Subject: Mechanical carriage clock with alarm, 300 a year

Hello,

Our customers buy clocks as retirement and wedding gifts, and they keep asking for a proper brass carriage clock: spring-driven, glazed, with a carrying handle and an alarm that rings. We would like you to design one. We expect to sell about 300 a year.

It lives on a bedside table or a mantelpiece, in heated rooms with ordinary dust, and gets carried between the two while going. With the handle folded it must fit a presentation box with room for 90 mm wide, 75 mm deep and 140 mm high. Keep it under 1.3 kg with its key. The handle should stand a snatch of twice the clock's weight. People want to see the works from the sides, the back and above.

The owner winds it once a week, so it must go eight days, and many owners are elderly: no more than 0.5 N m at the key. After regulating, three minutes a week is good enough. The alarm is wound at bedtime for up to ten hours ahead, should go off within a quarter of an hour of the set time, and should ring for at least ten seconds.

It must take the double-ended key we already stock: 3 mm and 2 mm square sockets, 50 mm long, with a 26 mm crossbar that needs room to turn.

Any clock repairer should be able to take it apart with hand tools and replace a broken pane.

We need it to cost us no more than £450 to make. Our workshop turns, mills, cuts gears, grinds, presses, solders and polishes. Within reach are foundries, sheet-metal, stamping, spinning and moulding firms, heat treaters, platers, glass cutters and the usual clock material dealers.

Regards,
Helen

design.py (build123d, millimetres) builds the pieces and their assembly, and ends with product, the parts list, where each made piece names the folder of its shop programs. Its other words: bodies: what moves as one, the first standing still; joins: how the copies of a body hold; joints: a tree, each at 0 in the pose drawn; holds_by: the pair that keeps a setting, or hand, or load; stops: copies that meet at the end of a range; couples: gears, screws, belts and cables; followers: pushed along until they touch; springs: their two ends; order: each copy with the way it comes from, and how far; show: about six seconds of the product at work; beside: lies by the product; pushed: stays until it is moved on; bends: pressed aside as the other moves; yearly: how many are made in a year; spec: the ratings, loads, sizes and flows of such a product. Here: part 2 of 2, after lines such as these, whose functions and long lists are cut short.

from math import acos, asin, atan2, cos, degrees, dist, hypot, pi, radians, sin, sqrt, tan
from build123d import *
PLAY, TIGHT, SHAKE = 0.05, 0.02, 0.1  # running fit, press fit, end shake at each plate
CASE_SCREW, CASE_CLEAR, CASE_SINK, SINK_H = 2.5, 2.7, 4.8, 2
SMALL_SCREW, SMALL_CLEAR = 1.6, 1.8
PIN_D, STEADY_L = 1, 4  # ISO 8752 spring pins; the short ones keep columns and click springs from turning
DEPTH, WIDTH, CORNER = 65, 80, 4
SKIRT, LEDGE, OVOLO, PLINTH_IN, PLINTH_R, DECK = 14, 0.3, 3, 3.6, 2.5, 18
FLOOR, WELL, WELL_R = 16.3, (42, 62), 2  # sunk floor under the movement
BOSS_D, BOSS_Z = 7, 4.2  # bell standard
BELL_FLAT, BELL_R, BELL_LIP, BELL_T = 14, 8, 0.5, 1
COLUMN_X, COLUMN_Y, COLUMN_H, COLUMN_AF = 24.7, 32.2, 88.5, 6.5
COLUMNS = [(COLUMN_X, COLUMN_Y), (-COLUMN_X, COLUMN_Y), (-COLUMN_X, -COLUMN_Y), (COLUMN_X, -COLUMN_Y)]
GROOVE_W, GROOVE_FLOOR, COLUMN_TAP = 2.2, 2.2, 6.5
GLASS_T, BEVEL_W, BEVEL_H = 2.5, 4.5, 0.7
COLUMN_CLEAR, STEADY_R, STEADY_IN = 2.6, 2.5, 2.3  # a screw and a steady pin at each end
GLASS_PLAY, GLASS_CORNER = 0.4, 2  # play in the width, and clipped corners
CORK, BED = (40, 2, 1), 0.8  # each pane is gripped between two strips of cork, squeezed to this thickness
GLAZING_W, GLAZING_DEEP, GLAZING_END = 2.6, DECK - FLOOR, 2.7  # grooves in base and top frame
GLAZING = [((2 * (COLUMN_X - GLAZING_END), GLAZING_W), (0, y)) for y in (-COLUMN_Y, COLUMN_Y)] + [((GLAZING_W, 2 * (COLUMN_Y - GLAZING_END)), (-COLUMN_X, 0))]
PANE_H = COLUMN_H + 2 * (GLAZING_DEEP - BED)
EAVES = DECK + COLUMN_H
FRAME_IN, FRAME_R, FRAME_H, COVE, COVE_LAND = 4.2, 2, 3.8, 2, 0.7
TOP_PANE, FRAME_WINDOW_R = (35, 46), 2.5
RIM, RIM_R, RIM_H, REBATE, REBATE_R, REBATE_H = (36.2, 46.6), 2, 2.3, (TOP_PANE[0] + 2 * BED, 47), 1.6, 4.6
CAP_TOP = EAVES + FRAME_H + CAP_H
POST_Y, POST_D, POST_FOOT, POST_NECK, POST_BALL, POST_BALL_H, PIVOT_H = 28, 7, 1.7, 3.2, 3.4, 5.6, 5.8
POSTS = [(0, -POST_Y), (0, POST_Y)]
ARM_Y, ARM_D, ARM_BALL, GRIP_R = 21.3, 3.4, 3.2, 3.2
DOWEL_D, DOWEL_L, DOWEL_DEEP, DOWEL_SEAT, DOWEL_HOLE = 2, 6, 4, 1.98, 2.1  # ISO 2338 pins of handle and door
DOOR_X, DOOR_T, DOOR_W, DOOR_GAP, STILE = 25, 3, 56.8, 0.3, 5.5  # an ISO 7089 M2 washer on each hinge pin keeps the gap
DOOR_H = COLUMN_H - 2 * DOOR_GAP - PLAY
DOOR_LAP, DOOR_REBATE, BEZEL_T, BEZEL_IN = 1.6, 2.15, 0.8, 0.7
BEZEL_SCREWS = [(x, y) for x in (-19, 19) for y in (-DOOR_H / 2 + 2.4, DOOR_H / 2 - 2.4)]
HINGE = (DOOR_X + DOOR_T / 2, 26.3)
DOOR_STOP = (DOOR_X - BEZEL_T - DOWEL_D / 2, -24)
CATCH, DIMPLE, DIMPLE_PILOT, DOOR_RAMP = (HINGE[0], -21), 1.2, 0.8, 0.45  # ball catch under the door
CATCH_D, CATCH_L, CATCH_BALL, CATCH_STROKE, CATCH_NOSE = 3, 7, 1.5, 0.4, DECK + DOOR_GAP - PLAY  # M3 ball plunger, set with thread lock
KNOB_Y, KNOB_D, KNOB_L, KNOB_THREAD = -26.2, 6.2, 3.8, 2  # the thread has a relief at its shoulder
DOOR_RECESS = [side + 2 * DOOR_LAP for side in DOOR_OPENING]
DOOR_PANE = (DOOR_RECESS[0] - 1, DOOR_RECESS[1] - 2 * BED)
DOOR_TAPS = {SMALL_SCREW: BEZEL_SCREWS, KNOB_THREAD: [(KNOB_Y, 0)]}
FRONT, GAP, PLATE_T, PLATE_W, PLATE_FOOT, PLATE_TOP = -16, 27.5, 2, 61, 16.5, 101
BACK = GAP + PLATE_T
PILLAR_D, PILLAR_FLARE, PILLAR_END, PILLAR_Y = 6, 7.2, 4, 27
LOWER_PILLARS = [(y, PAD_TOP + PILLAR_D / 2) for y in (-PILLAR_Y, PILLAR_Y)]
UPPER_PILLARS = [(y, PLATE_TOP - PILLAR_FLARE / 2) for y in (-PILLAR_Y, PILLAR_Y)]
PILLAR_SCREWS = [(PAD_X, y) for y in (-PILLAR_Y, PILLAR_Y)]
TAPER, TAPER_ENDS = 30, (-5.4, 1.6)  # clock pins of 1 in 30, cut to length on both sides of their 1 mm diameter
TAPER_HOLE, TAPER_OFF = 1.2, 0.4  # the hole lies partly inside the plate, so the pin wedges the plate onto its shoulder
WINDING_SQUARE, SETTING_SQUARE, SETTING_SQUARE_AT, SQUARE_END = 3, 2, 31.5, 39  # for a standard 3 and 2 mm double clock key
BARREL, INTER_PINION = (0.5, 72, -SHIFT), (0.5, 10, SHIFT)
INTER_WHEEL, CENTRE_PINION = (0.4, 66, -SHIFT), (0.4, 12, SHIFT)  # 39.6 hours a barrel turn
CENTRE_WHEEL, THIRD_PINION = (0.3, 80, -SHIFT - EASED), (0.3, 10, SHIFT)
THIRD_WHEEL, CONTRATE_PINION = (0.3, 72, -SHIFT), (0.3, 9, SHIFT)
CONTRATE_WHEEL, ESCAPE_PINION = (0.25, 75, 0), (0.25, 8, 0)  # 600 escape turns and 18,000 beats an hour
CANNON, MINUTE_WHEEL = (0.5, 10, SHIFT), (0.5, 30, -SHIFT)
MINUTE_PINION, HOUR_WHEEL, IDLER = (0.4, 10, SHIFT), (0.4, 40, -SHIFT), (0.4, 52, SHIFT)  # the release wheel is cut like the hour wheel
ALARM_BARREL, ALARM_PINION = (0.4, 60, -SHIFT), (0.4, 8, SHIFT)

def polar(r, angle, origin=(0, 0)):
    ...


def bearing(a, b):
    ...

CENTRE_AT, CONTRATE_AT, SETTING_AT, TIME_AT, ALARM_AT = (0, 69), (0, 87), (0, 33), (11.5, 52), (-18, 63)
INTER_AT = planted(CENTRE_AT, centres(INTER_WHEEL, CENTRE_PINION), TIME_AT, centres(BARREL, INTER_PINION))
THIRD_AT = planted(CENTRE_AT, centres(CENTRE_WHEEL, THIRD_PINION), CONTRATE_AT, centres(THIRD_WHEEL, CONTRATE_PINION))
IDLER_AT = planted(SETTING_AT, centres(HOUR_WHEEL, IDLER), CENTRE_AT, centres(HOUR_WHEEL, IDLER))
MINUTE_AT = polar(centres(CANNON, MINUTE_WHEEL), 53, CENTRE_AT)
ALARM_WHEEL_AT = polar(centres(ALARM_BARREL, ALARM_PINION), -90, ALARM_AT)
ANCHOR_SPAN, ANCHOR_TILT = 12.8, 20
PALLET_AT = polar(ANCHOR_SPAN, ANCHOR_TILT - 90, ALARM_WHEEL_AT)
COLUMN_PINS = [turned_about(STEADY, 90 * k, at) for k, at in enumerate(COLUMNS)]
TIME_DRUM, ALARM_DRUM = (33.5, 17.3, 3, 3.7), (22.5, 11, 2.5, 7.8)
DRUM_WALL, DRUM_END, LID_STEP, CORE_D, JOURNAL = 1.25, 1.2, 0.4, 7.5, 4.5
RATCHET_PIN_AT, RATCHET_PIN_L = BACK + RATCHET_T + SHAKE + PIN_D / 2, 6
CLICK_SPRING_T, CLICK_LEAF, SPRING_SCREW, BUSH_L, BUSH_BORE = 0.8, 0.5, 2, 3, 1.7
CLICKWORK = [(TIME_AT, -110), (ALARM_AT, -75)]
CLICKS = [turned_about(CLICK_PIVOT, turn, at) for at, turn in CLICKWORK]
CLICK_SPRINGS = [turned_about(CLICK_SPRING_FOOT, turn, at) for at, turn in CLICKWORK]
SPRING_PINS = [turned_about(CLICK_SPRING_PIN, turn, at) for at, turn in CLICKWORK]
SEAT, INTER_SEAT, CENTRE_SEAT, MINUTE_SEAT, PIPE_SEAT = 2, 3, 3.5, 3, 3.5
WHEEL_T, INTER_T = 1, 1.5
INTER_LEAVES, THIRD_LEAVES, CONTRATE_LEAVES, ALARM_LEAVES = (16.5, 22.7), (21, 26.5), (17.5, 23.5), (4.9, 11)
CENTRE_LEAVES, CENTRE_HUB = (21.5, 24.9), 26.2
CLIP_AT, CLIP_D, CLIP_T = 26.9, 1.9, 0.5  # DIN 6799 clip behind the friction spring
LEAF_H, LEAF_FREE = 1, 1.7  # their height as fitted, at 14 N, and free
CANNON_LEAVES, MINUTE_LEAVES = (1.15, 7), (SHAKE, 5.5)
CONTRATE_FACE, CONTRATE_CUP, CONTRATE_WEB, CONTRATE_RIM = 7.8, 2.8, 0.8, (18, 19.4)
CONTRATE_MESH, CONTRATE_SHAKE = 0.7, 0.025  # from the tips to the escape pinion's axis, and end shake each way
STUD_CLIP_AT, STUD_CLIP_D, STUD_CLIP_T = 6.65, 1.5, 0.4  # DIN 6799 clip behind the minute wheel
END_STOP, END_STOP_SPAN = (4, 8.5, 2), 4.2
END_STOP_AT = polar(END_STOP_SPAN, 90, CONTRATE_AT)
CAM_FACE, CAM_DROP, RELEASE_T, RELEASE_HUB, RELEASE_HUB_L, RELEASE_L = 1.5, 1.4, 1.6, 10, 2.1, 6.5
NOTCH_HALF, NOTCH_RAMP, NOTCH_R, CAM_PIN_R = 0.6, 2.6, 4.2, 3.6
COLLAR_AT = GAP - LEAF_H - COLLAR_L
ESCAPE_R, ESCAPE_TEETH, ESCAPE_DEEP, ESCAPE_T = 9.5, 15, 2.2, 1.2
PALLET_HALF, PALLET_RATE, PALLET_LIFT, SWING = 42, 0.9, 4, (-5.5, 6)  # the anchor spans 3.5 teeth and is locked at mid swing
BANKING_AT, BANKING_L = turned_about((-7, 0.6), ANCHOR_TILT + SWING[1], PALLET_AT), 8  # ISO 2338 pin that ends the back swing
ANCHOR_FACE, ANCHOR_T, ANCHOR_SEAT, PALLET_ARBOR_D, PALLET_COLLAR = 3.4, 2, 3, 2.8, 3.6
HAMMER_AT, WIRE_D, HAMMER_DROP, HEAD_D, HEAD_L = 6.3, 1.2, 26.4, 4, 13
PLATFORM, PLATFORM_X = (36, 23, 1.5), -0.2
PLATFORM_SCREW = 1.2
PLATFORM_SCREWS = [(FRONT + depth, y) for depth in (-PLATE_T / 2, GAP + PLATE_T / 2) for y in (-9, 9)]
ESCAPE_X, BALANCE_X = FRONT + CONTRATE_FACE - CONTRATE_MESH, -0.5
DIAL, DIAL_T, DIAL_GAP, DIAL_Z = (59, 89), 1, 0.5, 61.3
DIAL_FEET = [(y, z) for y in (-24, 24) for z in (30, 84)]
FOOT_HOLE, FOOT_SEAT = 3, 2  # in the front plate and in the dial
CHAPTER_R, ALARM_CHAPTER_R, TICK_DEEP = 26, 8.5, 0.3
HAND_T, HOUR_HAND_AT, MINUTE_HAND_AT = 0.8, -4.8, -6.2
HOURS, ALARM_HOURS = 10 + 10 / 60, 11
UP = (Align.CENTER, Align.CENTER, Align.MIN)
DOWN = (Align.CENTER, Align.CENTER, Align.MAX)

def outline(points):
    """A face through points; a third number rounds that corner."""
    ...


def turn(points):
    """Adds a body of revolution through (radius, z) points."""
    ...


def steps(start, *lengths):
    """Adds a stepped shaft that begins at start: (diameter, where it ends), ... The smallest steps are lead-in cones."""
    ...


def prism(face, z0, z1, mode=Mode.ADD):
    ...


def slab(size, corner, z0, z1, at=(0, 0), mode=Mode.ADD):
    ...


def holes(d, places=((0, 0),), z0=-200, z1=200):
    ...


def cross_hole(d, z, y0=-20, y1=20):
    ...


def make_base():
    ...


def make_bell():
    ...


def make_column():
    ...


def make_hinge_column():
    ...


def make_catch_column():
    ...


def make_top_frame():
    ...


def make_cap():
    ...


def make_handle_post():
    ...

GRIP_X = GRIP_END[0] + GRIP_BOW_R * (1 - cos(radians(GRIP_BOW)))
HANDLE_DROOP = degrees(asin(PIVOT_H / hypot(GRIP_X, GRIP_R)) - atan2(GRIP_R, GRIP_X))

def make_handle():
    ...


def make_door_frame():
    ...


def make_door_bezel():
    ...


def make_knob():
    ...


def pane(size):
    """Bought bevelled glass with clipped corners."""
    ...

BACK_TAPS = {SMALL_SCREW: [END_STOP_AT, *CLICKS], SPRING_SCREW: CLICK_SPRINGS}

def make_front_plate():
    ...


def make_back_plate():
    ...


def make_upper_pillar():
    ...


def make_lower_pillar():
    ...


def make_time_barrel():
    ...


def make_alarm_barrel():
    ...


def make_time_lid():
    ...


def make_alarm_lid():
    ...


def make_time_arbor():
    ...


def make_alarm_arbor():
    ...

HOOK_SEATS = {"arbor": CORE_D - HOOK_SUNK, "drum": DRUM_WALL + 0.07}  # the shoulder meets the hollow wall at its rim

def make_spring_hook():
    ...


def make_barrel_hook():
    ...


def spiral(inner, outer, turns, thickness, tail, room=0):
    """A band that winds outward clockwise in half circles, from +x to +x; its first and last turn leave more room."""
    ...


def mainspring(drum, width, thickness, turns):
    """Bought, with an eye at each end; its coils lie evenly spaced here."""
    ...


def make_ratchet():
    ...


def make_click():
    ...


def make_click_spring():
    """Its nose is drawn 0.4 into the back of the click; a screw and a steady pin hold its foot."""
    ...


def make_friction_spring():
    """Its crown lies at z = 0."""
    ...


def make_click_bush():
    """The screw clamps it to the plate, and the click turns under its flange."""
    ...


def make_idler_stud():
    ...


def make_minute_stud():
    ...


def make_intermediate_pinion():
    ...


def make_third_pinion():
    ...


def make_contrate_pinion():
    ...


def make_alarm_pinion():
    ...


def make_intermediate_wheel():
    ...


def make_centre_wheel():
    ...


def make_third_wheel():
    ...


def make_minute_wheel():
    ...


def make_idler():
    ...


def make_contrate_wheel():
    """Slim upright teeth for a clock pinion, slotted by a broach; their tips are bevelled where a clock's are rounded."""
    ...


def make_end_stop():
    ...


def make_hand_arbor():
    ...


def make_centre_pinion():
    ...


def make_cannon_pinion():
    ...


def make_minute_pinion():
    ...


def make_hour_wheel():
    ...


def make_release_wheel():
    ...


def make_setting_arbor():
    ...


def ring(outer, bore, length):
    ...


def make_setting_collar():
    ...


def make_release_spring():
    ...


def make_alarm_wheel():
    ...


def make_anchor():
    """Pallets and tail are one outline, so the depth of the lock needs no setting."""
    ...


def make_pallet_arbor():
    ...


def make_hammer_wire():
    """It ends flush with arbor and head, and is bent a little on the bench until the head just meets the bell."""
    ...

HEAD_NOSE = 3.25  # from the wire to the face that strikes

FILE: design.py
def make_hammer_head():
    with BuildPart() as head:
        turn([(0, -HEAD_NOSE), (HEAD_D / 2, -HEAD_NOSE, 1.9), (HEAD_D / 2, HEAD_L - HEAD_NOSE, 1.9), (0, HEAD_L - HEAD_NOSE)])
        cross_hole(WIRE_D + PLAY, 0)
    return head.part


DIAL_HOLES = {FOOT_SEAT: DIAL_FEET, 3: [SETTING_AT], 4.5: [CENTRE_AT]}

# Rings of ticks: centre, outer radius, angles, length, width
TICKS = [(CENTRE_AT, CHAPTER_R, [a for a in range(0, 360, 6) if a % 30], 2, 0.3), (CENTRE_AT, CHAPTER_R, range(0, 360, 30), 6, 0.6), (SETTING_AT, ALARM_CHAPTER_R, range(0, 360, 30), 2, 0.3)]


def make_dial():
    with BuildPart() as dial:
        slab(DIAL, 1, 0, DIAL_T, (0, DIAL_Z))
        for d, places in DIAL_HOLES.items():
            holes(d, places)
        with BuildSketch(Plane.XY.offset(DIAL_T)):
            for at, r, angles, length, width in TICKS:
                with Locations([Location(polar(r - length / 2, angle, at), angle) for angle in angles]):
                    Rectangle(length, width)
        extrude(amount=-TICK_DEEP, mode=Mode.SUBTRACT)
    return dial.part


def make_dial_foot():
    with BuildPart() as foot:
        steps(-PLATE_T - DIAL_GAP - DIAL_T, (FOOT_SEAT - PLAY, -PLATE_T - DIAL_GAP), (4.5, -PLATE_T), (FOOT_HOLE - 2 * PLAY, 2.2))
        cross_hole(TAPER_HOLE, TAPER_OFF)
    return foot.part


def hand(length, bore, spade):
    with BuildPart() as part:
        side = [(0.55, 0), (0.45, 0.6 * length), (spade, 0.68 * length, 0.6), (0.2, length)]
        prism(outline(side + [(-p[0], *p[1:]) for p in side[::-1]]), 0, HAND_T)
        Cylinder(bore / 2 + 1, HAND_T, align=UP)
        holes(bore)
    return part.part


def make_hour_hand():
    return hand(CHAPTER_R - 8, PIPE_SEAT, 1.8)


def make_minute_hand():
    return hand(CHAPTER_R - 1, SEAT, 0.9)


def make_alarm_hand():
    return hand(ALARM_CHAPTER_R - 1, SEAT, 0.7)


# Bought parts
SCREW_HEADS = {1.2: (2.3, 0.8), 1.6: (3, 1.1), 2: (3.8, 1.4), 2.5: (4.5, 1.8)}  # DIN 84: diameter and height of the head
PITCH = {1.2: 0.25, 1.6: 0.35, 2: 0.4, 2.5: 0.45, 3: 0.5}
KEY_L, KEY_PIPES, KEY_BAR_D, KEY_BAR_L, KEY_Y = 50, (5.5, 4), 2.5, 26, 55


def screw(d, length):
    head, high = SCREW_HEADS[d]
    with BuildPart() as part:
        turn([(0, -length), (d / 2, -length, 0.15 * d), (d / 2, 0), (head / 2, 0), (head / 2, high, 0.3 * high), (0, high)])
        with Locations((0, 0, high)):
            Box(2 * head, d / 4, high, mode=Mode.SUBTRACT)
    return part.part


def dowel_pin(length):
    with BuildPart() as part:
        steps(0, (DOWEL_D, length))
        fillet(part.edges().filter_by(GeomType.CIRCLE), 0.2)
    return part.part


def spring_pin(length):
    with BuildPart() as part:
        add(ring(PIN_D, 0.6 * PIN_D, length))
        Box(PIN_D, 0.12, length, align=(Align.MIN, Align.CENTER, Align.MIN), mode=Mode.SUBTRACT)
    return part.part


def taper_pin():
    with BuildPart() as part:
        turn([(0, TAPER_ENDS[0]), *[((PIN_D + TIGHT + z / TAPER) / 2, z) for z in TAPER_ENDS], (0, TAPER_ENDS[1])])
    return part.part


def cork_strip():
    with BuildPart() as part:
        Box(*CORK, align=UP)
    return part.part


def double_key():
    with BuildPart() as part:
        steps(-KEY_L / 2, (KEY_PIPES[0], KEY_L / 5), (KEY_PIPES[1], KEY_L / 2))
        Cylinder(KEY_BAR_D / 2, KEY_BAR_L, rotation=(90, 0, 0))
        for size, end in ((WINDING_SQUARE, -1), (SETTING_SQUARE, 1)):
            with Locations((0, 0, end * KEY_L / 2)):
                Box(size + PLAY, size + PLAY, 16, mode=Mode.SUBTRACT)
    return part.part


def thin_nut():
    with BuildPart() as nut:
        with BuildSketch():
            RegularPolygon(1.6, 6, major_radius=False)
        extrude(amount=1)
        holes(SMALL_SCREW)
    return nut.part


def e_clip(groove, outer, thickness):
    with BuildPart() as clip:
        add(ring(outer, groove, thickness))
        prism(outline([(0, 0.42 * groove), (3, 0.63 * groove), (3, -0.63 * groove), (0, -0.42 * groove)]), 0, thickness, Mode.SUBTRACT)
    return clip.part

def catch_body():
    r = CATCH_BALL / 2
    lip = 0.12 * r
    with BuildPart() as body:
        Cylinder(CATCH_D / 2, CATCH_L, align=DOWN)
        chamfer(body.edges().filter_by(GeomType.CIRCLE), 0.08 * CATCH_D)
        holes(2 * (sqrt(r**2 - (r - CATCH_STROKE - lip) ** 2) + 0.02), z0=-lip)  # rolled in, keeps the ball
        holes(CATCH_BALL + 2 * PLAY, z0=-lip - 0.6 * CATCH_L, z1=-lip)
        with Locations((0, 0, -CATCH_L)):
            Box(2 * CATCH_D, 0.4, 1, mode=Mode.SUBTRACT)
    return body.part


def catch_ball():
    with BuildPart() as ball:
        with Locations((0, 0, CATCH_STROKE - CATCH_BALL / 2)):
            Sphere(CATCH_BALL / 2)
    return ball.part


def platform():
    """The fixed part of the bought lever escapement, with its underside at z = 0."""
    top, escape, balance = PLATFORM[2], (ESCAPE_X, 0), (BALANCE_X, 0)
    with BuildPart() as part:
        slab(PLATFORM, 1, 0, top, (PLATFORM_X, 0))
        slab((2.6, 5), 0.5, -7, 0, (ESCAPE_X - 3, 0))  # potence
        prism(outline([(ESCAPE_X - 2, -2.5), (ESCAPE_X + 0.6, -0.6), (ESCAPE_X + 0.6, 0.6), (ESCAPE_X - 2, 2.5)]), -7, -6)
        slab((3, 5), 1, top, 3.6, (ESCAPE_X - 5.5, 0))  # escape cock
        slab((8, 3), 1.4, 2.9, 3.6, (ESCAPE_X - 2.5, 0))
        prism(outline([(ESCAPE_X + 2.6, 3), (ESCAPE_X + 4.4, 0), (ESCAPE_X + 2.6, -3), (ESCAPE_X + 5.2, -0.4), (BALANCE_X - 1.2, -0.4), (BALANCE_X - 1.2, 0.4), (ESCAPE_X + 5.2, 0.4)]), top, 2.5)  # lever
        slab((6, 12), 1, top, 6.6, (BALANCE_X + 12, 0))  # balance cock
        prism(outline([(BALANCE_X + 15, -6, 1), (BALANCE_X + 15, 6, 1), (BALANCE_X - 2.5, 2, 1.8), (BALANCE_X - 2.5, -2, 1.8)]), 6.6, 7.5)
        prism(outline([(BALANCE_X + 16, -0.3), (BALANCE_X + 16, 0.3), (BALANCE_X - 4, 1.2), (BALANCE_X - 4, -1.2)]), 7.5, 8)  # regulator
        slab((0.5, 0.6), 0.2, 2.5, 7.5, (BALANCE_X + 15.75, 0))  # its tail hangs down where the door reaches it
        holes(3, [escape], 0, top)
        holes(0.6, [escape], -6.8, 3.4)
        holes(0.6, [balance], 0.5, 7.3)
        holes(PLATFORM_SCREW + 0.2, PLATFORM_SCREWS)
    return part.part


def escape_wheel():
    module, count, _ = ESCAPE_PINION
    half = 0.525 * module
    with BuildPart() as part:
        steps(-6.7, (0.55, -5.95), (1.05, 2.85), (0.55, 3.3))
        with BuildSketch() as leaves:  # radial flanks and round tips
            with PolarLocations(module * count / 2, count):
                add(outline([(-0.6, -0.4 * half), (0, -half), (0, half), (-0.6, 0.4 * half)]))
                Circle(half)
        prism(leaves.sketch, -5.8, -2)
        prism(outline([polar(r, 24 * k + a) for k in range(15) for r, a in ((2.6, 6), (3.5, 0), (3.5, 5), (2.6, 16))]), 2.1, 2.4)
    return part.part


def balance():
    with BuildPart() as part:
        steps(0.6, (0.55, PLATFORM[2] + PLAY), (1.4, 6.6 - PLAY), (0.55, 7.2))
        with Locations((0, 0, 4.2)):
            add(ring(16, 14, 1))
            Box(15, 1.2, 0.4, align=UP)
        prism(spiral(0.7, 4.5, 5, 0.15, 0.5), 5.6, 6)
    return part.part


def put(at, depth=0, turn=0):
    """A place in the movement: the piece's z runs from the dial to the door."""
    return Plane.YZ.location * Location((*at, FRONT + depth), (0, 0, turn))


def wedged(d):
    """Where a taper pin enters a post of that diameter, with one side flat on the plate."""
    return Location((0, d / 2, PIN_D / 2), (degrees(0.5 / TAPER) - 90, 0, 0))


def meshed(gear, at, driver, driver_at, driver_turn=0):
    """The turn at which a gear's gaps take its driver's teeth."""
    line = bearing(driver_at, at)
    return line + 180 + (180 + (line - driver_turn) * driver[1]) / gear[1]


FLIP, ALONG_X, ALONG_Y = Rot(180, 0, 0), Rot(0, 90, 0), Rot(-90, 0, 0)
TIME_TURN, ALARM_TURN = [turn + 45 for _, turn in CLICKWORK]  # where the hooks stand
IDLER_TURN = meshed(IDLER, IDLER_AT, HOUR_WHEEL, CENTRE_AT)
RELEASE_TURN = meshed(HOUR_WHEEL, SETTING_AT, IDLER, IDLER_AT, IDLER_TURN)
TO_ALARM = 30 * (ALARM_HOURS - HOURS)  # what the release wheel has still to turn
ESCAPE_TURN = ANCHOR_TILT - 90 + PALLET_HALF

if __name__ == "__main__":
    front_column, post, upper_pillar, lower_pillar, dial_foot = make_column(), make_handle_post(), make_upper_pillar(), make_lower_pillar(), make_dial_foot()
    spring_hook, barrel_hook, friction_spring = make_spring_hook(), make_barrel_hook(), make_friction_spring()
    ratchet, click, click_bush, click_spring = make_ratchet(), make_click(), make_click_bush(), make_click_spring()
    dowel, cross_pin, steady_pin, taper, door_washer, cork = dowel_pin(DOWEL_L), spring_pin(RATCHET_PIN_L), spring_pin(STEADY_L), taper_pin(), ring(5, 2.2, DOOR_GAP), cork_strip()
    case_screw, column_screw, pillar_screw, platform_screw = screw(2.5, 6), screw(2.5, 8), screw(2.5, 10), screw(1.2, 4)
    small_screw, stop_screw, click_screw, spring_screw = screw(1.6, 3), screw(1.6, 4), screw(1.6, 5), screw(2, 3)
    side_pane, front_pane = [pane((2 * (half - GROOVE_FLOOR) - GLASS_PLAY, PANE_H)) for half in (COLUMN_X, COLUMN_Y)]
    corners = [Location((x, y, DECK), (0, 0, 90 * k)) for k, (x, y) in enumerate(COLUMNS)]
    pane_z, pane_in = DECK + COLUMN_H / 2, GROOVE_W / 2 - 2 * PLAY
    handle = Pos(0, 0, CAP_TOP + PIVOT_H) * Rot(0, HANDLE_DROOP, 0)
    door = put((0, DECK + DOOR_GAP + DOOR_H / 2), DOOR_X - FRONT)
    crosswise = ALONG_Y * Pos(0, 0, -RATCHET_PIN_L / 2)
    time_middle, alarm_middle = put(TIME_AT, TIME_DRUM[3] + TIME_DRUM[1] / 2, TIME_TURN), put(ALARM_AT, ALARM_DRUM[3] + ALARM_DRUM[1] / 2, ALARM_TURN)
    setting = put(SETTING_AT, 0, RELEASE_TURN + TO_ALARM - 90)
    hammer = put(PALLET_AT, HAMMER_AT)
    assembly = Compound(children=[
        Pos(0, 0, 0) * make_base(),  # Base-1
        corners[0] * make_hinge_column(),  # Hinge column-1
        *[corner * front_column for corner in corners[1:3]],  # Column
        corners[3] * make_catch_column(),  # Catch column-1
        *[Pos(x, y, z) * steady_pin for z in (DECK + STEADY_IN - STEADY_L, EAVES - STEADY_IN) for x, y in COLUMN_PINS],  # Steady pin
        Pos(0, 0, EAVES) * make_top_frame(),  # Top frame-1
        Pos(0, 0, EAVES + FRAME_H) * make_cap(),  # Cap-1
        *[Location((x, y, CAP_TOP), (0, 0, 180 * (y < 0))) * post for x, y in POSTS],  # Handle post
        handle * make_handle(),  # Handle-1
        *[handle * Pos(0, side * (ARM_Y + ARM_BALL) - DOWEL_L / 2, 0) * ALONG_Y * dowel for side in (-1, 1)],  # Dowel
        *[Pos(*HINGE, DECK + DOOR_GAP + z - DOWEL_L / 2) * dowel for z in (0, DOOR_H)],  # Dowel
        Pos(*DOOR_STOP, DECK - DOWEL_L / 2) * dowel,  # Dowel
        *[Pos(x, y, SKIRT) * FLIP * column_screw for x, y in COLUMNS],  # Column screw
        *[Pos(x, y, EAVES + FRAME_H - SINK_H) * case_screw for x, y in COLUMNS],  # Case screw
        *[Pos(x, y, EAVES + SINK_H) * FLIP * case_screw for x, y in POSTS],  # Case screw
        Pos(0, 0, BOSS_Z - BELL_T) * FLIP * case_screw,  # Case screw
        Pos(0, 0, BOSS_Z) * make_bell(),  # Bell-1
        *[Location((0, side * (COLUMN_Y - pane_in), pane_z), (-90 * side, 0, 0)) * side_pane for side in (-1, 1)],  # Side pane
        put((0, pane_z), pane_in - COLUMN_X - FRONT) * FLIP * front_pane,  # Front pane-1
        Pos(0, 0, EAVES + FRAME_H + RIM_H) * pane(TOP_PANE),  # Top pane-1
        door * make_door_frame(),  # Door frame-1
        door * pane(DOOR_PANE),  # Door pane-1
        *[Location((x, y, z), (tilt, 0, 90 * (x < 0))) * cork for z, tilt in ((FLOOR, 0), (EAVES + GLAZING_DEEP, 180)) for _, (x, y) in GLAZING],  # Cork strip
        *[Location((0, 0, EAVES + FRAME_H + RIM_H + CORK[1] / 2), (0, 0, turn)) * Pos(0, -REBATE[0] / 2, 0) * ALONG_Y * cork for turn in (-90, 90)],  # Cork strip
        *[door * Rot(0, 0, turn) * Pos(0, -DOOR_RECESS[1] / 2, CORK[1] / 2) * ALONG_Y * cork for turn in (0, 180)],  # Cork strip
        door * Pos(0, 0, -BEZEL_T) * make_door_bezel(),  # Door bezel-1
        *[door * Pos(x, y, -BEZEL_T) * FLIP * small_screw for x, y in BEZEL_SCREWS],  # Small screw
        door * Pos(KNOB_Y, 0, DOOR_T) * make_knob(),  # Knob-1
        *[Pos(*HINGE, z) * door_washer for z in (DECK, DECK + DOOR_GAP + DOOR_H)],  # Door washer
        Pos(*CATCH, CATCH_NOSE) * catch_body(),  # Catch body-1
        Pos(*CATCH, CATCH_NOSE - PLAY) * catch_ball(),  # Catch ball-1
        put((0, 0), -PLATE_T) * make_front_plate(),  # Front plate-1
        put((0, 0), GAP) * make_back_plate(),  # Back plate-1
        *[put(at) * lower_pillar for at in LOWER_PILLARS],  # Lower pillar
        *[put(at) * upper_pillar for at in UPPER_PILLARS],  # Upper pillar
        *[Pos(x, y, SKIRT) * FLIP * pillar_screw for x, y in PILLAR_SCREWS],  # Pillar screw
        *[put(at, BACK) * wedged(PILLAR_END - PLAY) * taper for at in LOWER_PILLARS + UPPER_PILLARS],  # Taper pin
        *[put(at, 0, 90 if at[0] < 0 else -90) * wedged(FOOT_HOLE - 2 * PLAY) * taper for at in DIAL_FEET],  # Taper pin
        *[put(at, RATCHET_PIN_AT, turn + 90) * crosswise * cross_pin for at, turn in CLICKWORK],  # Cross pin
        time_middle * FLIP * Pos(0, 0, -TIME_DRUM[1] / 2) * make_time_barrel(),  # Time barrel-1
        put(TIME_AT, TIME_DRUM[3]) * make_time_lid(),  # Time lid-1
        put(TIME_AT, 0, TIME_TURN) * make_time_arbor(),  # Time arbor-1
        time_middle * mainspring(TIME_DRUM, 14.5, 0.3, 19),  # Time spring-1
        alarm_middle * Pos(0, 0, -ALARM_DRUM[1] / 2) * make_alarm_barrel(),  # Alarm barrel-1
        put(ALARM_AT, ALARM_DRUM[3] + ALARM_DRUM[1] - DRUM_END) * make_alarm_lid(),  # Alarm lid-1
        put(ALARM_AT, 0, ALARM_TURN) * make_alarm_arbor(),  # Alarm arbor-1
        alarm_middle * mainspring(ALARM_DRUM, 8, 0.14, 6),  # Alarm spring-1
        *[middle * Pos(CORE_D / 2, 0, 0) * ALONG_X * spring_hook for middle in (time_middle, alarm_middle)],  # Spring hook
        *[middle * Pos(drum[0] / 2 - HOOK_SEATS["drum"], 0, 0) * ALONG_X * FLIP * barrel_hook for middle, drum in ((time_middle, TIME_DRUM), (alarm_middle, ALARM_DRUM))],  # Barrel hook
        *[put(at, BACK + PLAY, turn) * ratchet for at, turn in CLICKWORK],  # Ratchet
        *[put(at, BACK + SHAKE, turn) * click for at, (_, turn) in zip(CLICKS, CLICKWORK)],  # Click
        *[put(at, BACK) * click_bush for at in CLICKS],  # Click bush
        *[put(at, BACK + BUSH_L) * click_screw for at in CLICKS],  # Click screw
        *[put(at, BACK, turn) * click_spring for at, (_, turn) in zip(CLICK_SPRINGS, CLICKWORK)],  # Click spring
        *[put(at, BACK + CLICK_SPRING_T) * spring_screw for at in CLICK_SPRINGS],  # Spring screw
        *[put(at, GAP) * steady_pin for at in SPRING_PINS],  # Steady pin
        put(INTER_AT, 0, meshed(INTER_PINION, INTER_AT, BARREL, TIME_AT, TIME_TURN)) * make_intermediate_pinion(),  # Intermediate pinion-1
        put(INTER_AT, INTER_LEAVES[1]) * make_intermediate_wheel(),  # Intermediate wheel-1
        put(CENTRE_AT) * make_hand_arbor(),  # Hand arbor-1
        put(CENTRE_AT, 0, meshed(CENTRE_PINION, CENTRE_AT, INTER_WHEEL, INTER_AT)) * make_centre_pinion(),  # Centre pinion-1
        put(CENTRE_AT, CENTRE_LEAVES[1]) * make_centre_wheel(),  # Centre wheel-1
        put(CENTRE_AT, CLIP_AT, 90) * FLIP * friction_spring,  # Friction spring-1
        put(CENTRE_AT, CLIP_AT) * e_clip(CLIP_D, 4.5, CLIP_T),  # Clip-1
        put(THIRD_AT, 0, meshed(THIRD_PINION, THIRD_AT, CENTRE_WHEEL, CENTRE_AT)) * make_third_pinion(),  # Third pinion-1
        put(THIRD_AT, THIRD_LEAVES[0] - WHEEL_T) * make_third_wheel(),  # Third wheel-1
        put(CONTRATE_AT, 0, meshed(CONTRATE_PINION, CONTRATE_AT, THIRD_WHEEL, THIRD_AT)) * make_contrate_pinion(),  # Contrate pinion-1
        put(CONTRATE_AT, CONTRATE_FACE, 90 + 180 / CONTRATE_WHEEL[1]) * make_contrate_wheel(),  # Contrate wheel-1
        put(CONTRATE_AT, BACK) * make_end_stop(),  # End stop-1
        *[put(at, depth) * stop_screw for at, depth in ((END_STOP_AT, BACK + END_STOP[2]), (CONTRATE_AT, BACK + 4 - 0.2 + CONTRATE_SHAKE))],  # Stop screw
        put(CONTRATE_AT, BACK + END_STOP[2]) * thin_nut(),  # Lock nut-1
        Pos(0, 0, PLATE_TOP) * platform(),  # Platform-1
        Pos(ESCAPE_X, 0, PLATE_TOP) * escape_wheel(),  # Escape wheel-1
        Pos(BALANCE_X, 0, PLATE_TOP) * balance(),  # Balance-1
        *[Pos(x, y, PLATE_TOP + PLATFORM[2]) * platform_screw for x, y in PLATFORM_SCREWS],  # Platform screw
        put(CENTRE_AT, 0, meshed(CANNON, CENTRE_AT, MINUTE_WHEEL, MINUTE_AT)) * make_cannon_pinion(),  # Cannon pinion-1
        put(MINUTE_AT, 0, meshed(MINUTE_PINION, MINUTE_AT, HOUR_WHEEL, CENTRE_AT)) * make_minute_pinion(),  # Minute pinion-1
        put(MINUTE_AT, MINUTE_LEAVES[1]) * make_minute_wheel(),  # Minute wheel-1
        put(MINUTE_AT) * make_minute_stud(),  # Minute stud-1

        put(MINUTE_AT, STUD_CLIP_AT) * e_clip(STUD_CLIP_D, 4, STUD_CLIP_T),  # Stud clip-1
        put(CENTRE_AT) * make_hour_wheel(),  # Hour wheel-1
        put(IDLER_AT, SHAKE, IDLER_TURN) * make_idler(),  # Idler-1
        put(IDLER_AT) * make_idler_stud(),  # Idler stud-1
        setting * make_setting_arbor(),  # Setting arbor-1
        setting * Pos(0, CAM_PIN_R - 5, CAM_FACE - PIN_D / 2) * ALONG_Y * spring_pin(5),  # Release pin-1
        put(SETTING_AT, CAM_FACE, RELEASE_TURN) * make_release_wheel(),  # Release wheel-1
        put(SETTING_AT, CAM_FACE + RELEASE_L) * make_release_spring(),  # Release spring-1
        put(SETTING_AT, COLLAR_AT) * make_setting_collar(),  # Setting collar-1
        put(SETTING_AT, GAP - LEAF_H) * friction_spring,  # Friction spring-2
        put(ALARM_WHEEL_AT, 0, meshed(ALARM_PINION, ALARM_WHEEL_AT, ALARM_BARREL, ALARM_AT, ALARM_TURN)) * make_alarm_pinion(),  # Alarm pinion-1
        put(ALARM_WHEEL_AT, ALARM_LEAVES[0] - ESCAPE_T, ESCAPE_TURN) * make_alarm_wheel(),  # Alarm wheel-1
        put(PALLET_AT) * make_pallet_arbor(),  # Pallet arbor-1
        put(PALLET_AT, ANCHOR_FACE, ANCHOR_TILT) * make_anchor(),  # Anchor-1
        put(BANKING_AT, -PLATE_T) * dowel_pin(BANKING_L),  # Banking pin-1
        hammer * ALONG_Y * make_hammer_wire(),  # Hammer wire-1
        hammer * Pos(0, -HAMMER_DROP, 0) * ALONG_X * make_hammer_head(),  # Hammer head-1
        put((0, 0), -PLATE_T - DIAL_GAP) * Rot(0, 180, 0) * make_dial(),  # Dial-1
        *[put(at, 0, 90) * dial_foot for at in DIAL_FEET],  # Dial foot
        put(CENTRE_AT, HOUR_HAND_AT, 30 * HOURS) * make_hour_hand(),  # Hour hand-1
        put(CENTRE_AT, MINUTE_HAND_AT, 360 * HOURS) * make_minute_hand(),  # Minute hand-1
        put(SETTING_AT, HOUR_HAND_AT, 30 * ALARM_HOURS) * make_alarm_hand(),  # Alarm hand-1
        Location((0, KEY_Y, KEY_PIPES[0] / 2), (-degrees((KEY_PIPES[0] - KEY_BAR_D) / KEY_BAR_L), 0, 0)) * ALONG_X * double_key(),  # Key-1
    ])


def copies(name, *numbers):
    return [f"{name}-{n}" for n in numbers]


def first(*names):
    return [f"{name}-1" for name in names]


def made(material, finish, *names):
    return {name: {"folder": name.lower().replace(" ", "_"), "material": material, "finish": finish} for name in names}


def thread(male, d, start, end):
    return {"male": male, "d": d, "pitch": PITCH[d], "from": start, "to": end}


def bought_screw(d, length):
    return {"bought": f"slotted cheese head screw M{d} x {length}, DIN 84", "material": "stainless steel 304", "finish": "steel", "threads": [thread(True, d, [0, 0, 0], [0, 0, -length])]}


def springy(name):
    return {"bought": name, "material": "spring steel", "finish": "blackened steel", "flexible": True}


def glass(name):
    return {"bought": f"bevelled glass {GLASS_T} mm with clipped corners, {name}", "material": "glass", "finish": "clear"}


def point(at, depth):
    return [FRONT + depth, *at]


def arbor(name, at, depth=GAP / 2, **more):
    return {"name": name, "type": "hinge", "on": "case", "moves": name, "at": point(at, depth), "axis": [1, 0, 0], **more}


def geared(follows, follower, its_gear, drive, driver, gear):
    return {"follows": follows, "drive": drive, "ratio": -gear[1] / its_gear[1], "between": first(follower, driver)}


def step(names, way=(1, 0, 0), travel=50, **more):
    return {"put": names, "from": list(way), "travel": travel, **more}


def group(name, start, *others):
    return {"group": name, "steps": [{"put": start}, *others]}


def radial(angle):
    return [0, *polar(1, angle)]


def barrel_group(name, n, turn, lid_side):
    into_wall = {"put": [f"Barrel hook-{n}"], "path": [[0, *polar(-4, turn)], [15 * way for way in lid_side]]}
    return [group(f"{name} arbor", first(f"{name} arbor"), step([f"Spring hook-{n}"], radial(turn), 10)),
            group(f"{name} barrel", first(f"{name} barrel"), into_wall, step([f"@{name} arbor"], lid_side), {"put": first(f"{name} spring"), "in_place": "wound"}, step(first(f"{name} lid"), lid_side))]


FORWARD, ABOVE, BELOW, NEAR, FAR = (-1, 0, 0), (0, 0, 1), (0, 0, -1), (0, -1, 0), (0, 1, 0)
ESCAPEMENT = {"bought": "lever platform escapement 23 x 36, 8 leaves, 18000 beats an hour", "material": "nickel silver"}
PLUNGER = {"bought": "ball plunger GN 615 M3 x 7, slot, steel, 3 to 4.5 N"}
PILLARS, FEET = copies("Lower pillar", 1, 2) + copies("Upper pillar", 1, 2), copies("Dial foot", 1, 2, 3, 4)
UPRIGHTS = ["Hinge column-1", "Column-1", "Column-2", "Catch column-1"]
PRESSED = [("Intermediate wheel", "Intermediate pinion"), ("Centre wheel", "Centre pinion"), ("Third wheel", "Third pinion"), ("Contrate wheel", "Contrate pinion"), ("Cannon pinion", "Hand arbor"),
           ("Minute wheel", "Minute pinion"), ("Alarm wheel", "Alarm pinion"), ("Anchor", "Pallet arbor"), ("Time lid", "Time barrel"), ("Alarm lid", "Alarm barrel"), ("Setting collar", "Setting arbor"),
           ("Release pin", "Setting arbor"), ("Hour hand", "Hour wheel"), ("Minute hand", "Hand arbor"), ("Alarm hand", "Setting arbor"), ("Idler stud", "Front plate"), ("Minute stud", "Front plate"),
           ("Banking pin", "Front plate"), ("Hammer wire", "Pallet arbor")]

product = {
    "name": "Carriage clock with alarm",
    "yearly": 300,
    "pieces": {
        **made("brass C360", "brass", "Base", "Column", "Hinge column", "Catch column", "Top frame", "Cap", "Handle post", "Knob", "Time barrel", "Time lid", "Alarm barrel", "Alarm lid", "Contrate wheel",
               "Cannon pinion", "Hour wheel", "Release wheel", "Setting collar", "Hammer head", "Dial foot"),
        **made("brass C260", "brass", "Door frame", "Door bezel", "End stop", "Front plate", "Back plate", "Upper pillar", "Lower pillar", "Intermediate wheel", "Centre wheel", "Third wheel", "Minute wheel", "Idler",
               "Ratchet", "Alarm wheel", "Bell"),
        **made("brass CC754S", "brass", "Handle"),
        **made("copper", "white paint", "Dial"),
        **made("alloy steel 42CrMo4", "steel", "Time arbor", "Alarm arbor", "Intermediate pinion", "Third pinion", "Contrate pinion", "Minute pinion", "Alarm pinion",
               "Hand arbor", "Setting arbor", "Pallet arbor", "Anchor", "Click"),
        **made("free-cutting steel 11SMnPb30", "steel", "Click bush", "Idler stud", "Minute stud"),
        **made("case-hardening steel 16MnCr5", "steel", "Centre pinion"),
        **made("structural steel S355", "steel", "Spring hook", "Barrel hook"),
        **made("steel DC01", "blackened steel", "Hour hand", "Minute hand", "Alarm hand"),
        **made("spring steel", "blackened steel", "Release spring", "Click spring", "Friction spring"),
        **made("spring steel", "steel", "Hammer wire"),
        "Side pane": glass("side"), "Front pane": glass("front"), "Top pane": glass("top"), "Door pane": glass("door"),
        "Case screw": bought_screw(2.5, 6), "Column screw": bought_screw(2.5, 8), "Pillar screw": bought_screw(2.5, 10), "Platform screw": bought_screw(1.2, 4),
        "Small screw": bought_screw(1.6, 3), "Stop screw": bought_screw(1.6, 4), "Click screw": bought_screw(1.6, 5), "Spring screw": bought_screw(2, 3),
        "Dowel": {"bought": "ISO2338 2x6"}, "Banking pin": {"bought": "ISO2338 2x8"}, "Door washer": {"bought": "ISO7089 M2"},
        "Lock nut": {"bought": "ISO4035 M1.6"}, "Clip": {"bought": "DIN6799 1.9"}, "Stud clip": {"bought": "DIN6799 1.5"},
        "Cross pin": springy("slotted spring pin ISO 8752 1 x 6"), "Release pin": springy("slotted spring pin ISO 8752 1 x 5"), "Steady pin": springy("slotted spring pin ISO 8752 1 x 4"),
        "Taper pin": {"bought": "clock taper pin 0.8 to 1.3, cut to length", "material": "mild steel", "finish": "steel"},
        "Cork strip": {"bought": "self-adhesive cork strip 2 x 1, 40 long", "material": "cork", "finish": "cork"},
        "Key": {"bought": "double-ended carriage clock key, 3 and 2 mm squares", "material": "brass", "finish": "brass"},
        "Time spring": springy("clock mainspring 14.5 x 0.3 x 1150, hole end"), "Alarm spring": springy("clock mainspring 8 x 0.14 x 265, hole end"),
        "Catch body": {**PLUNGER, "material": "mild steel", "finish": "blackened steel", "threads": [thread(True, CATCH_D, [0, 0, -CATCH_L], [0, 0, 0])]},
        "Catch ball": {**PLUNGER, "material": "hardened steel", "finish": "steel"},
        "Platform": {**ESCAPEMENT, "finish": "nickel"}, "Escape wheel": {**ESCAPEMENT, "finish": "steel"}, "Balance": {**ESCAPEMENT, "finish": "brass"},
    },
    "bodies": {
        "case": first("Base"),
        "handle": first("Handle") + copies("Dowel", 1, 2),
        "door": first("Door frame", "Door pane", "Door bezel", "Knob") + copies("Dowel", 3, 4) + copies("Small screw", 1, 2, 3, 4) + copies("Cork strip", 9, 10) + ["Door washer-2"],
        "catch": first("Catch ball"),
        "time winding": first("Time arbor", "Ratchet", "Time spring", "Spring hook", "Cross pin"),
        "alarm winding": first("Alarm arbor", "Alarm spring") + ["Ratchet-2", "Spring hook-2", "Cross pin-2"],
        "time click": ["Click-1"], "alarm click": ["Click-2"],
        "time barrel": first("Time barrel", "Time lid", "Barrel hook"),
        "alarm barrel": first("Alarm barrel", "Alarm lid") + ["Barrel hook-2"],
        "intermediate": first("Intermediate pinion", "Intermediate wheel"),
        "centre": first("Centre pinion", "Centre wheel", "Friction spring"),
        "hands": first("Hand arbor", "Clip", "Cannon pinion", "Minute hand"),
        "third": first("Third pinion", "Third wheel"),
        "contrate": first("Contrate pinion", "Contrate wheel"),
        "escape": first("Escape wheel"), "balance": first("Balance"),
        "minute wheel": first("Minute pinion", "Minute wheel"),
        "hour": first("Hour wheel", "Hour hand"),
        "idler": first("Idler"), "release": first("Release wheel"),
        "alarm setting": first("Setting arbor", "Release pin", "Setting collar", "Alarm hand") + ["Friction spring-2"],
        "alarm wheel": first("Alarm pinion", "Alarm wheel"),
        "hammer": first("Pallet arbor", "Anchor", "Hammer wire", "Hammer head"),
    },
    "joins": [
        *[[*first(a, b), "press"] for a, b in PRESSED],
        *[[f"Dowel-{n}", into, "press"] for n, into in enumerate(first("Handle", "Handle", "Door frame", "Door frame", "Base"), 1)],
        *[[f"{name}-{n}", into, how] for name, how in (("Spring hook", "stake"), ("Cross pin", "press")) for n, into in enumerate(first("Time arbor", "Alarm arbor"), 1)],
        *[[f"Taper pin-{n}", into, "press"] for n, into in enumerate(PILLARS + FEET, 1)],
        *[[f"Steady pin-{n}", into, "press"] for n, into in enumerate(2 * UPRIGHTS + 2 * first("Back plate"), 1)],
        *[[f"Cork strip-{n}", onto, "glue"] for n, onto in enumerate(3 * first("Base") + 3 * first("Top frame") + 2 * first("Cap") + 2 * first("Door frame"), 1)],
        *[[f"Barrel hook-{n}", into, "stake"] for n, into in enumerate(first("Time barrel", "Alarm barrel"), 1)],
        *[[name, "Front plate-1", "stake"] for name in PILLARS],
        # Dial feet and hammer head are soft-soldered; the dial is painted afterwards
        *[[name, "Dial-1", "solder"] for name in FEET],
        ["Hammer head-1", "Hammer wire-1", "solder"], ["Clip-1", "Hand arbor-1", "snap"], ["Stud clip-1", "Minute stud-1", "snap"],
    ],
    "joints": [
        {"name": "handle", "type": "hinge", "on": "case", "moves": "handle", "at": [0, 0, CAP_TOP + PIVOT_H], "axis": [0, -1, 0], "range": [0, 180 + 2 * HANDLE_DROOP], "holds_by": "hand"},
        {"name": "door", "type": "hinge", "on": "case", "moves": "door", "at": [*HINGE, DECK + COLUMN_H / 2], "axis": [0, 0, 1], "range": [0, 138], "holds_by": first("Catch ball", "Door frame")},  # when shut; open, it swings free on its upright pins
        {"name": "catch", "type": "slide", "on": "case", "moves": "catch", "at": [*CATCH, CATCH_NOSE], "axis": [0, 0, -1], "range": [-PLAY, CATCH_STROKE - PLAY]},
        # The clicks let the winding arbors turn forward only, and the springs end the turning after 11 and 5 turns
        arbor("time winding", TIME_AT, holds_by=first("Click", "Ratchet")), arbor("alarm winding", ALARM_AT, holds_by=["Click-2", "Ratchet-2"]),
        arbor("time click", CLICKS[0], BACK + 1, range=[-14, 0]), arbor("alarm click", CLICKS[1], BACK + 1, range=[-14, 0]),
        arbor("time barrel", TIME_AT), arbor("intermediate", INTER_AT), arbor("centre", CENTRE_AT), arbor("third", THIRD_AT), arbor("contrate", CONTRATE_AT),
        {"name": "escape", "type": "hinge", "on": "case", "moves": "escape", "at": [ESCAPE_X, 0, PLATE_TOP], "axis": [0, 0, 1]},
        {"name": "balance", "type": "hinge", "on": "case", "moves": "balance", "at": [BALANCE_X, 0, PLATE_TOP + 4], "axis": [0, 0, 1]},  # swings up to 250 degrees each way on its hairspring
        arbor("hands", CENTRE_AT, CENTRE_LEAVES[1], on="centre", holds_by=first("Friction spring", "Clip")),
        arbor("minute wheel", MINUTE_AT, 3), arbor("hour", CENTRE_AT, -1), arbor("idler", IDLER_AT, 1),
        arbor("alarm setting", SETTING_AT, axis=FORWARD, holds_by=["Friction spring-2", "Back plate-1"]),  # turns all round, but forward only, up the ramp of the notch
        arbor("release", SETTING_AT, 4, type="turn-slide", range={"slide": [-CAM_DROP, 0]}),
        arbor("alarm barrel", ALARM_AT), arbor("alarm wheel", ALARM_WHEEL_AT),
        # The alarm wheel throws the hammer both ways, and its pallets turn it back; until the alarm, the anchor's tail rests on the release hub
        arbor("hammer", PALLET_AT, range=list(SWING), after={"alarm setting": TO_ALARM}, holds_by="load"),
    ],
    "stops": [{"joint": "handle", "at": at, "between": first("Handle", "Cap")} for at in (0, 180 + 2 * HANDLE_DROOP)] + [
        {"joint": "door", "at": 0, "between": ["Door bezel-1", "Dowel-5"]}, {"joint": "door", "at": 138, "between": first("Door frame", "Hinge column")},
        {"joint": "hammer", "at": SWING[0], "between": first("Hammer head", "Bell")}, {"joint": "hammer", "at": SWING[1], "between": first("Anchor", "Banking pin")}],
    "couples": [
        geared("intermediate", "Intermediate pinion", INTER_PINION, "time barrel", "Time barrel", BARREL),
        geared("centre", "Centre pinion", CENTRE_PINION, "intermediate", "Intermediate wheel", INTER_WHEEL),
        geared("third", "Third pinion", THIRD_PINION, "centre", "Centre wheel", CENTRE_WHEEL),
        geared("contrate", "Contrate pinion", CONTRATE_PINION, "third", "Third wheel", THIRD_WHEEL),
        geared("escape", "Escape wheel", ESCAPE_PINION, "contrate", "Contrate wheel", CONTRATE_WHEEL),
        geared("hour", "Hour wheel", HOUR_WHEEL, "minute wheel", "Minute pinion", MINUTE_PINION),
        geared("idler", "Idler", IDLER, "hour", "Hour wheel", HOUR_WHEEL),
        geared("release.turn", "Release wheel", HOUR_WHEEL, "idler", "Idler", IDLER),
        geared("alarm barrel", "Alarm barrel", ALARM_BARREL, "alarm wheel", "Alarm pinion", ALARM_PINION),
    ],
    "followers": [
        {"joint": "catch", "between": first("Catch ball", "Door frame"), "toward": -1},
        {"joint": "minute wheel", "between": first("Minute wheel", "Cannon pinion"), "pushed": True},  # a gear pair of 10 to 30, driven by the train or by the key
        {"joint": "time click", "between": first("Click", "Ratchet"), "toward": 1}, {"joint": "alarm click", "between": ["Click-2", "Ratchet-2"], "toward": 1},
        {"joint": "release.slide", "between": first("Release wheel", "Release pin"), "toward": -1},
        {"joint": "alarm wheel", "between": first("Alarm wheel", "Anchor"), "toward": -1, "runs_on": 360 / ESCAPE_TEETH},
    ],
    "bends": [copies("Click spring", n) + copies("Click", n) for n in (1, 2)],
    "springs": [{"copy": "Release spring-1", "from": ["release", point(SETTING_AT, CAM_FACE + RELEASE_L)], "to": ["alarm setting", point(SETTING_AT, COLLAR_AT)]},
                *[{"copy": f"{name} spring-1", "from": [f"{name.lower()} winding", point(polar(CORE_D / 2, turn, at), drum[3] + drum[1] / 2)],
                   "to": [f"{name.lower()} barrel", point(polar(drum[0] / 2 - DRUM_WALL, turn, at), drum[3] + drum[1] / 2)]}
                  for name, at, drum, turn in (("Time", TIME_AT, TIME_DRUM, TIME_TURN), ("Alarm", ALARM_AT, ALARM_DRUM, ALARM_TURN))]],
    "order": [
        *barrel_group("Time", 1, TIME_TURN, FORWARD), *barrel_group("Alarm", 2, ALARM_TURN, (1, 0, 0)),
        *[group(name, first(f"{name} pinion"), step(first(f"{name} wheel"), way)) for name, way in
          (("Intermediate", (1, 0, 0)), ("Centre", (1, 0, 0)), ("Minute", (1, 0, 0)), ("Third", FORWARD), ("Contrate", FORWARD), ("Alarm", FORWARD))],
        group("hand arbor", first("Hand arbor"), step(first("Cannon pinion"), FORWARD)),
        group("setting", first("Setting arbor"), step(first("Release pin"), radial(RELEASE_TURN + TO_ALARM), 10), *[step([name]) for name in first("Release wheel", "Release spring", "Setting collar")]),
        group("hammer", first("Pallet arbor"), step(first("Anchor"), FORWARD), step(first("Hammer wire"), BELOW), step(first("Hammer head"), BELOW)),
        group("dial", first("Dial"), step(FEET)),
        group("platform", first("Platform", "Escape wheel", "Balance")),
        group("movement", first("Front plate"), step(PILLARS), step(first("Minute stud", "Banking pin"), FORWARD),
              *[step([name]) for name in first("Hour wheel", "Idler", "Idler stud") + ["@setting", "@Minute"]], step(first("Stud clip"), NEAR),
              *[step([name]) for name in ("@hand arbor", "@Alarm", "@hammer", "@Contrate", "@Time barrel", "@Alarm barrel", "@Third", "@Intermediate", "@Centre", "Friction spring-1", "Friction spring-2")],
              step(first("Clip"), NEAR, 8), step(first("Back plate")), step(copies("Taper pin", 1, 2, 3, 4), ABOVE, 8), step(copies("Steady pin", 9, 10)),
              *[step(copies(name, 1, 2)) for name in ("Ratchet", "Click", "Click bush", "Click screw", "Click spring", "Spring screw")],
              *[step([f"Cross pin-{n}"], radial(turn + 180), 8) for n, (_, turn) in enumerate(CLICKWORK, 1)],
              step(first("End stop")), step(first("Lock nut")), step(copies("Stop screw", 1, 2)),
              step(["@platform"], ABOVE), step(copies("Platform screw", 1, 2, 3, 4), ABOVE),
              step(["@dial"], FORWARD), step(copies("Taper pin", 5, 6), NEAR), step(copies("Taper pin", 7, 8), FAR), step(first("Hour hand", "Alarm hand"), FORWARD), step(first("Minute hand"), FORWARD)),
        group("handle", first("Handle"), step(["Dowel-1"], NEAR), step(["Dowel-2"], FAR), step(["Handle post-1"], NEAR), step(["Handle post-2"], FAR)),
        group("door", first("Door frame"), step(["Dowel-3"], BELOW), step(["Dowel-4"], ABOVE), step(["Door washer-2"], ABOVE), step(copies("Cork strip", 9, 10), FORWARD), step(first("Door pane"), FORWARD),
              step(first("Door bezel"), FORWARD), step(copies("Small screw", 1, 2, 3, 4), FORWARD), step(first("Knob"))),
        group("cap", first("Cap"), step(copies("Cork strip", 7, 8), BELOW), step(first("Top pane"), BELOW)),
        *[group(name, [name], step([f"Steady pin-{n}"], BELOW), step([f"Steady pin-{n + 4}"], ABOVE)) for n, name in enumerate(UPRIGHTS, 1)],
        # The lantern is glazed upside down, and the base with the movement is lowered into it
        group("lantern", first("Top frame"), step(copies("Cork strip", 4, 5, 6), BELOW), *[step([f"@{name}"], BELOW) for name in UPRIGHTS], step(copies("Case screw", 1, 2, 3, 4), ABOVE), step(["@cap"], ABOVE),
              step(["@handle"], ABOVE), step(copies("Case screw", 5, 6), BELOW, 100), step(copies("Side pane", 1, 2) + first("Front pane"), BELOW, 100), step(["@door"], BELOW, 100)),
        {"put": first("Base")}, step(["Dowel-5", "Door washer-1"] + copies("Cork strip", 1, 2, 3), ABOVE), step(first("Catch body", "Catch ball"), BELOW), step(["@movement"], ABOVE),
        step(copies("Pillar screw", 1, 2), BELOW), step(first("Bell"), BELOW), step(["Case screw-7"], BELOW), step(["@lantern"], ABOVE, 110), step(copies("Column screw", 1, 2, 3, 4), BELOW), step(first("Key"), ABOVE),
    ],
    "show": [
        {"move": {"handle": 95, "door": 100}, "seconds": 1},
        {"move": {"time winding": 180, "alarm winding": 180}, "seconds": 1},
        {"move": {"time barrel": TO_ALARM * 12 / 39.6, "balance": 250}, "seconds": 2, "steady": True},
        *[{"move": {"hammer": SWING[k % 2], "balance": 250 * (k % 2 * 2 - 1)}, "seconds": 0.2} for k in range(8)],
        {"move": {"handle": 0, "door": 0}, "seconds": 1},
    ],
    "beside": first("Key"),

    "spec": {"size": [DEPTH, None, CAP_TOP + PIVOT_H + ARM_BALL], "grams": 1160,
             "loads": [{"joint": "time winding", "newton_metres": 0.37}, {"joint": "alarm winding", "newton_metres": 0.1}, {"on": "Handle-1", "newtons": 25, "way": [1, 0, 0], "at": [GRIP_X, 0, CAP_TOP + GRIP_R]}]},
}
pieces = product["pieces"]
pieces["Click spring"]["flexible"] = pieces["Friction spring"]["flexible"] = True
pieces["Upper pillar"]["set"] = pieces["Lower pillar"]["set"] = pieces["Spring hook"]["set"] = pieces["Barrel hook"]["set"] = True
pieces["Knob"]["threads"] = [thread(True, KNOB_THREAD, [0, 0, 0], [0, 0, -DOOR_T])]
for name, taps, length in (("Back plate", BACK_TAPS, PLATE_T), ("Door frame", DOOR_TAPS, DOOR_T), ("End stop", {SMALL_SCREW: [(0, 0)]}, END_STOP[2])):
    pieces[name]["threads"] = [thread(False, d, [*at, 0], [*at, length]) for d, places in taps.items() for at in places]
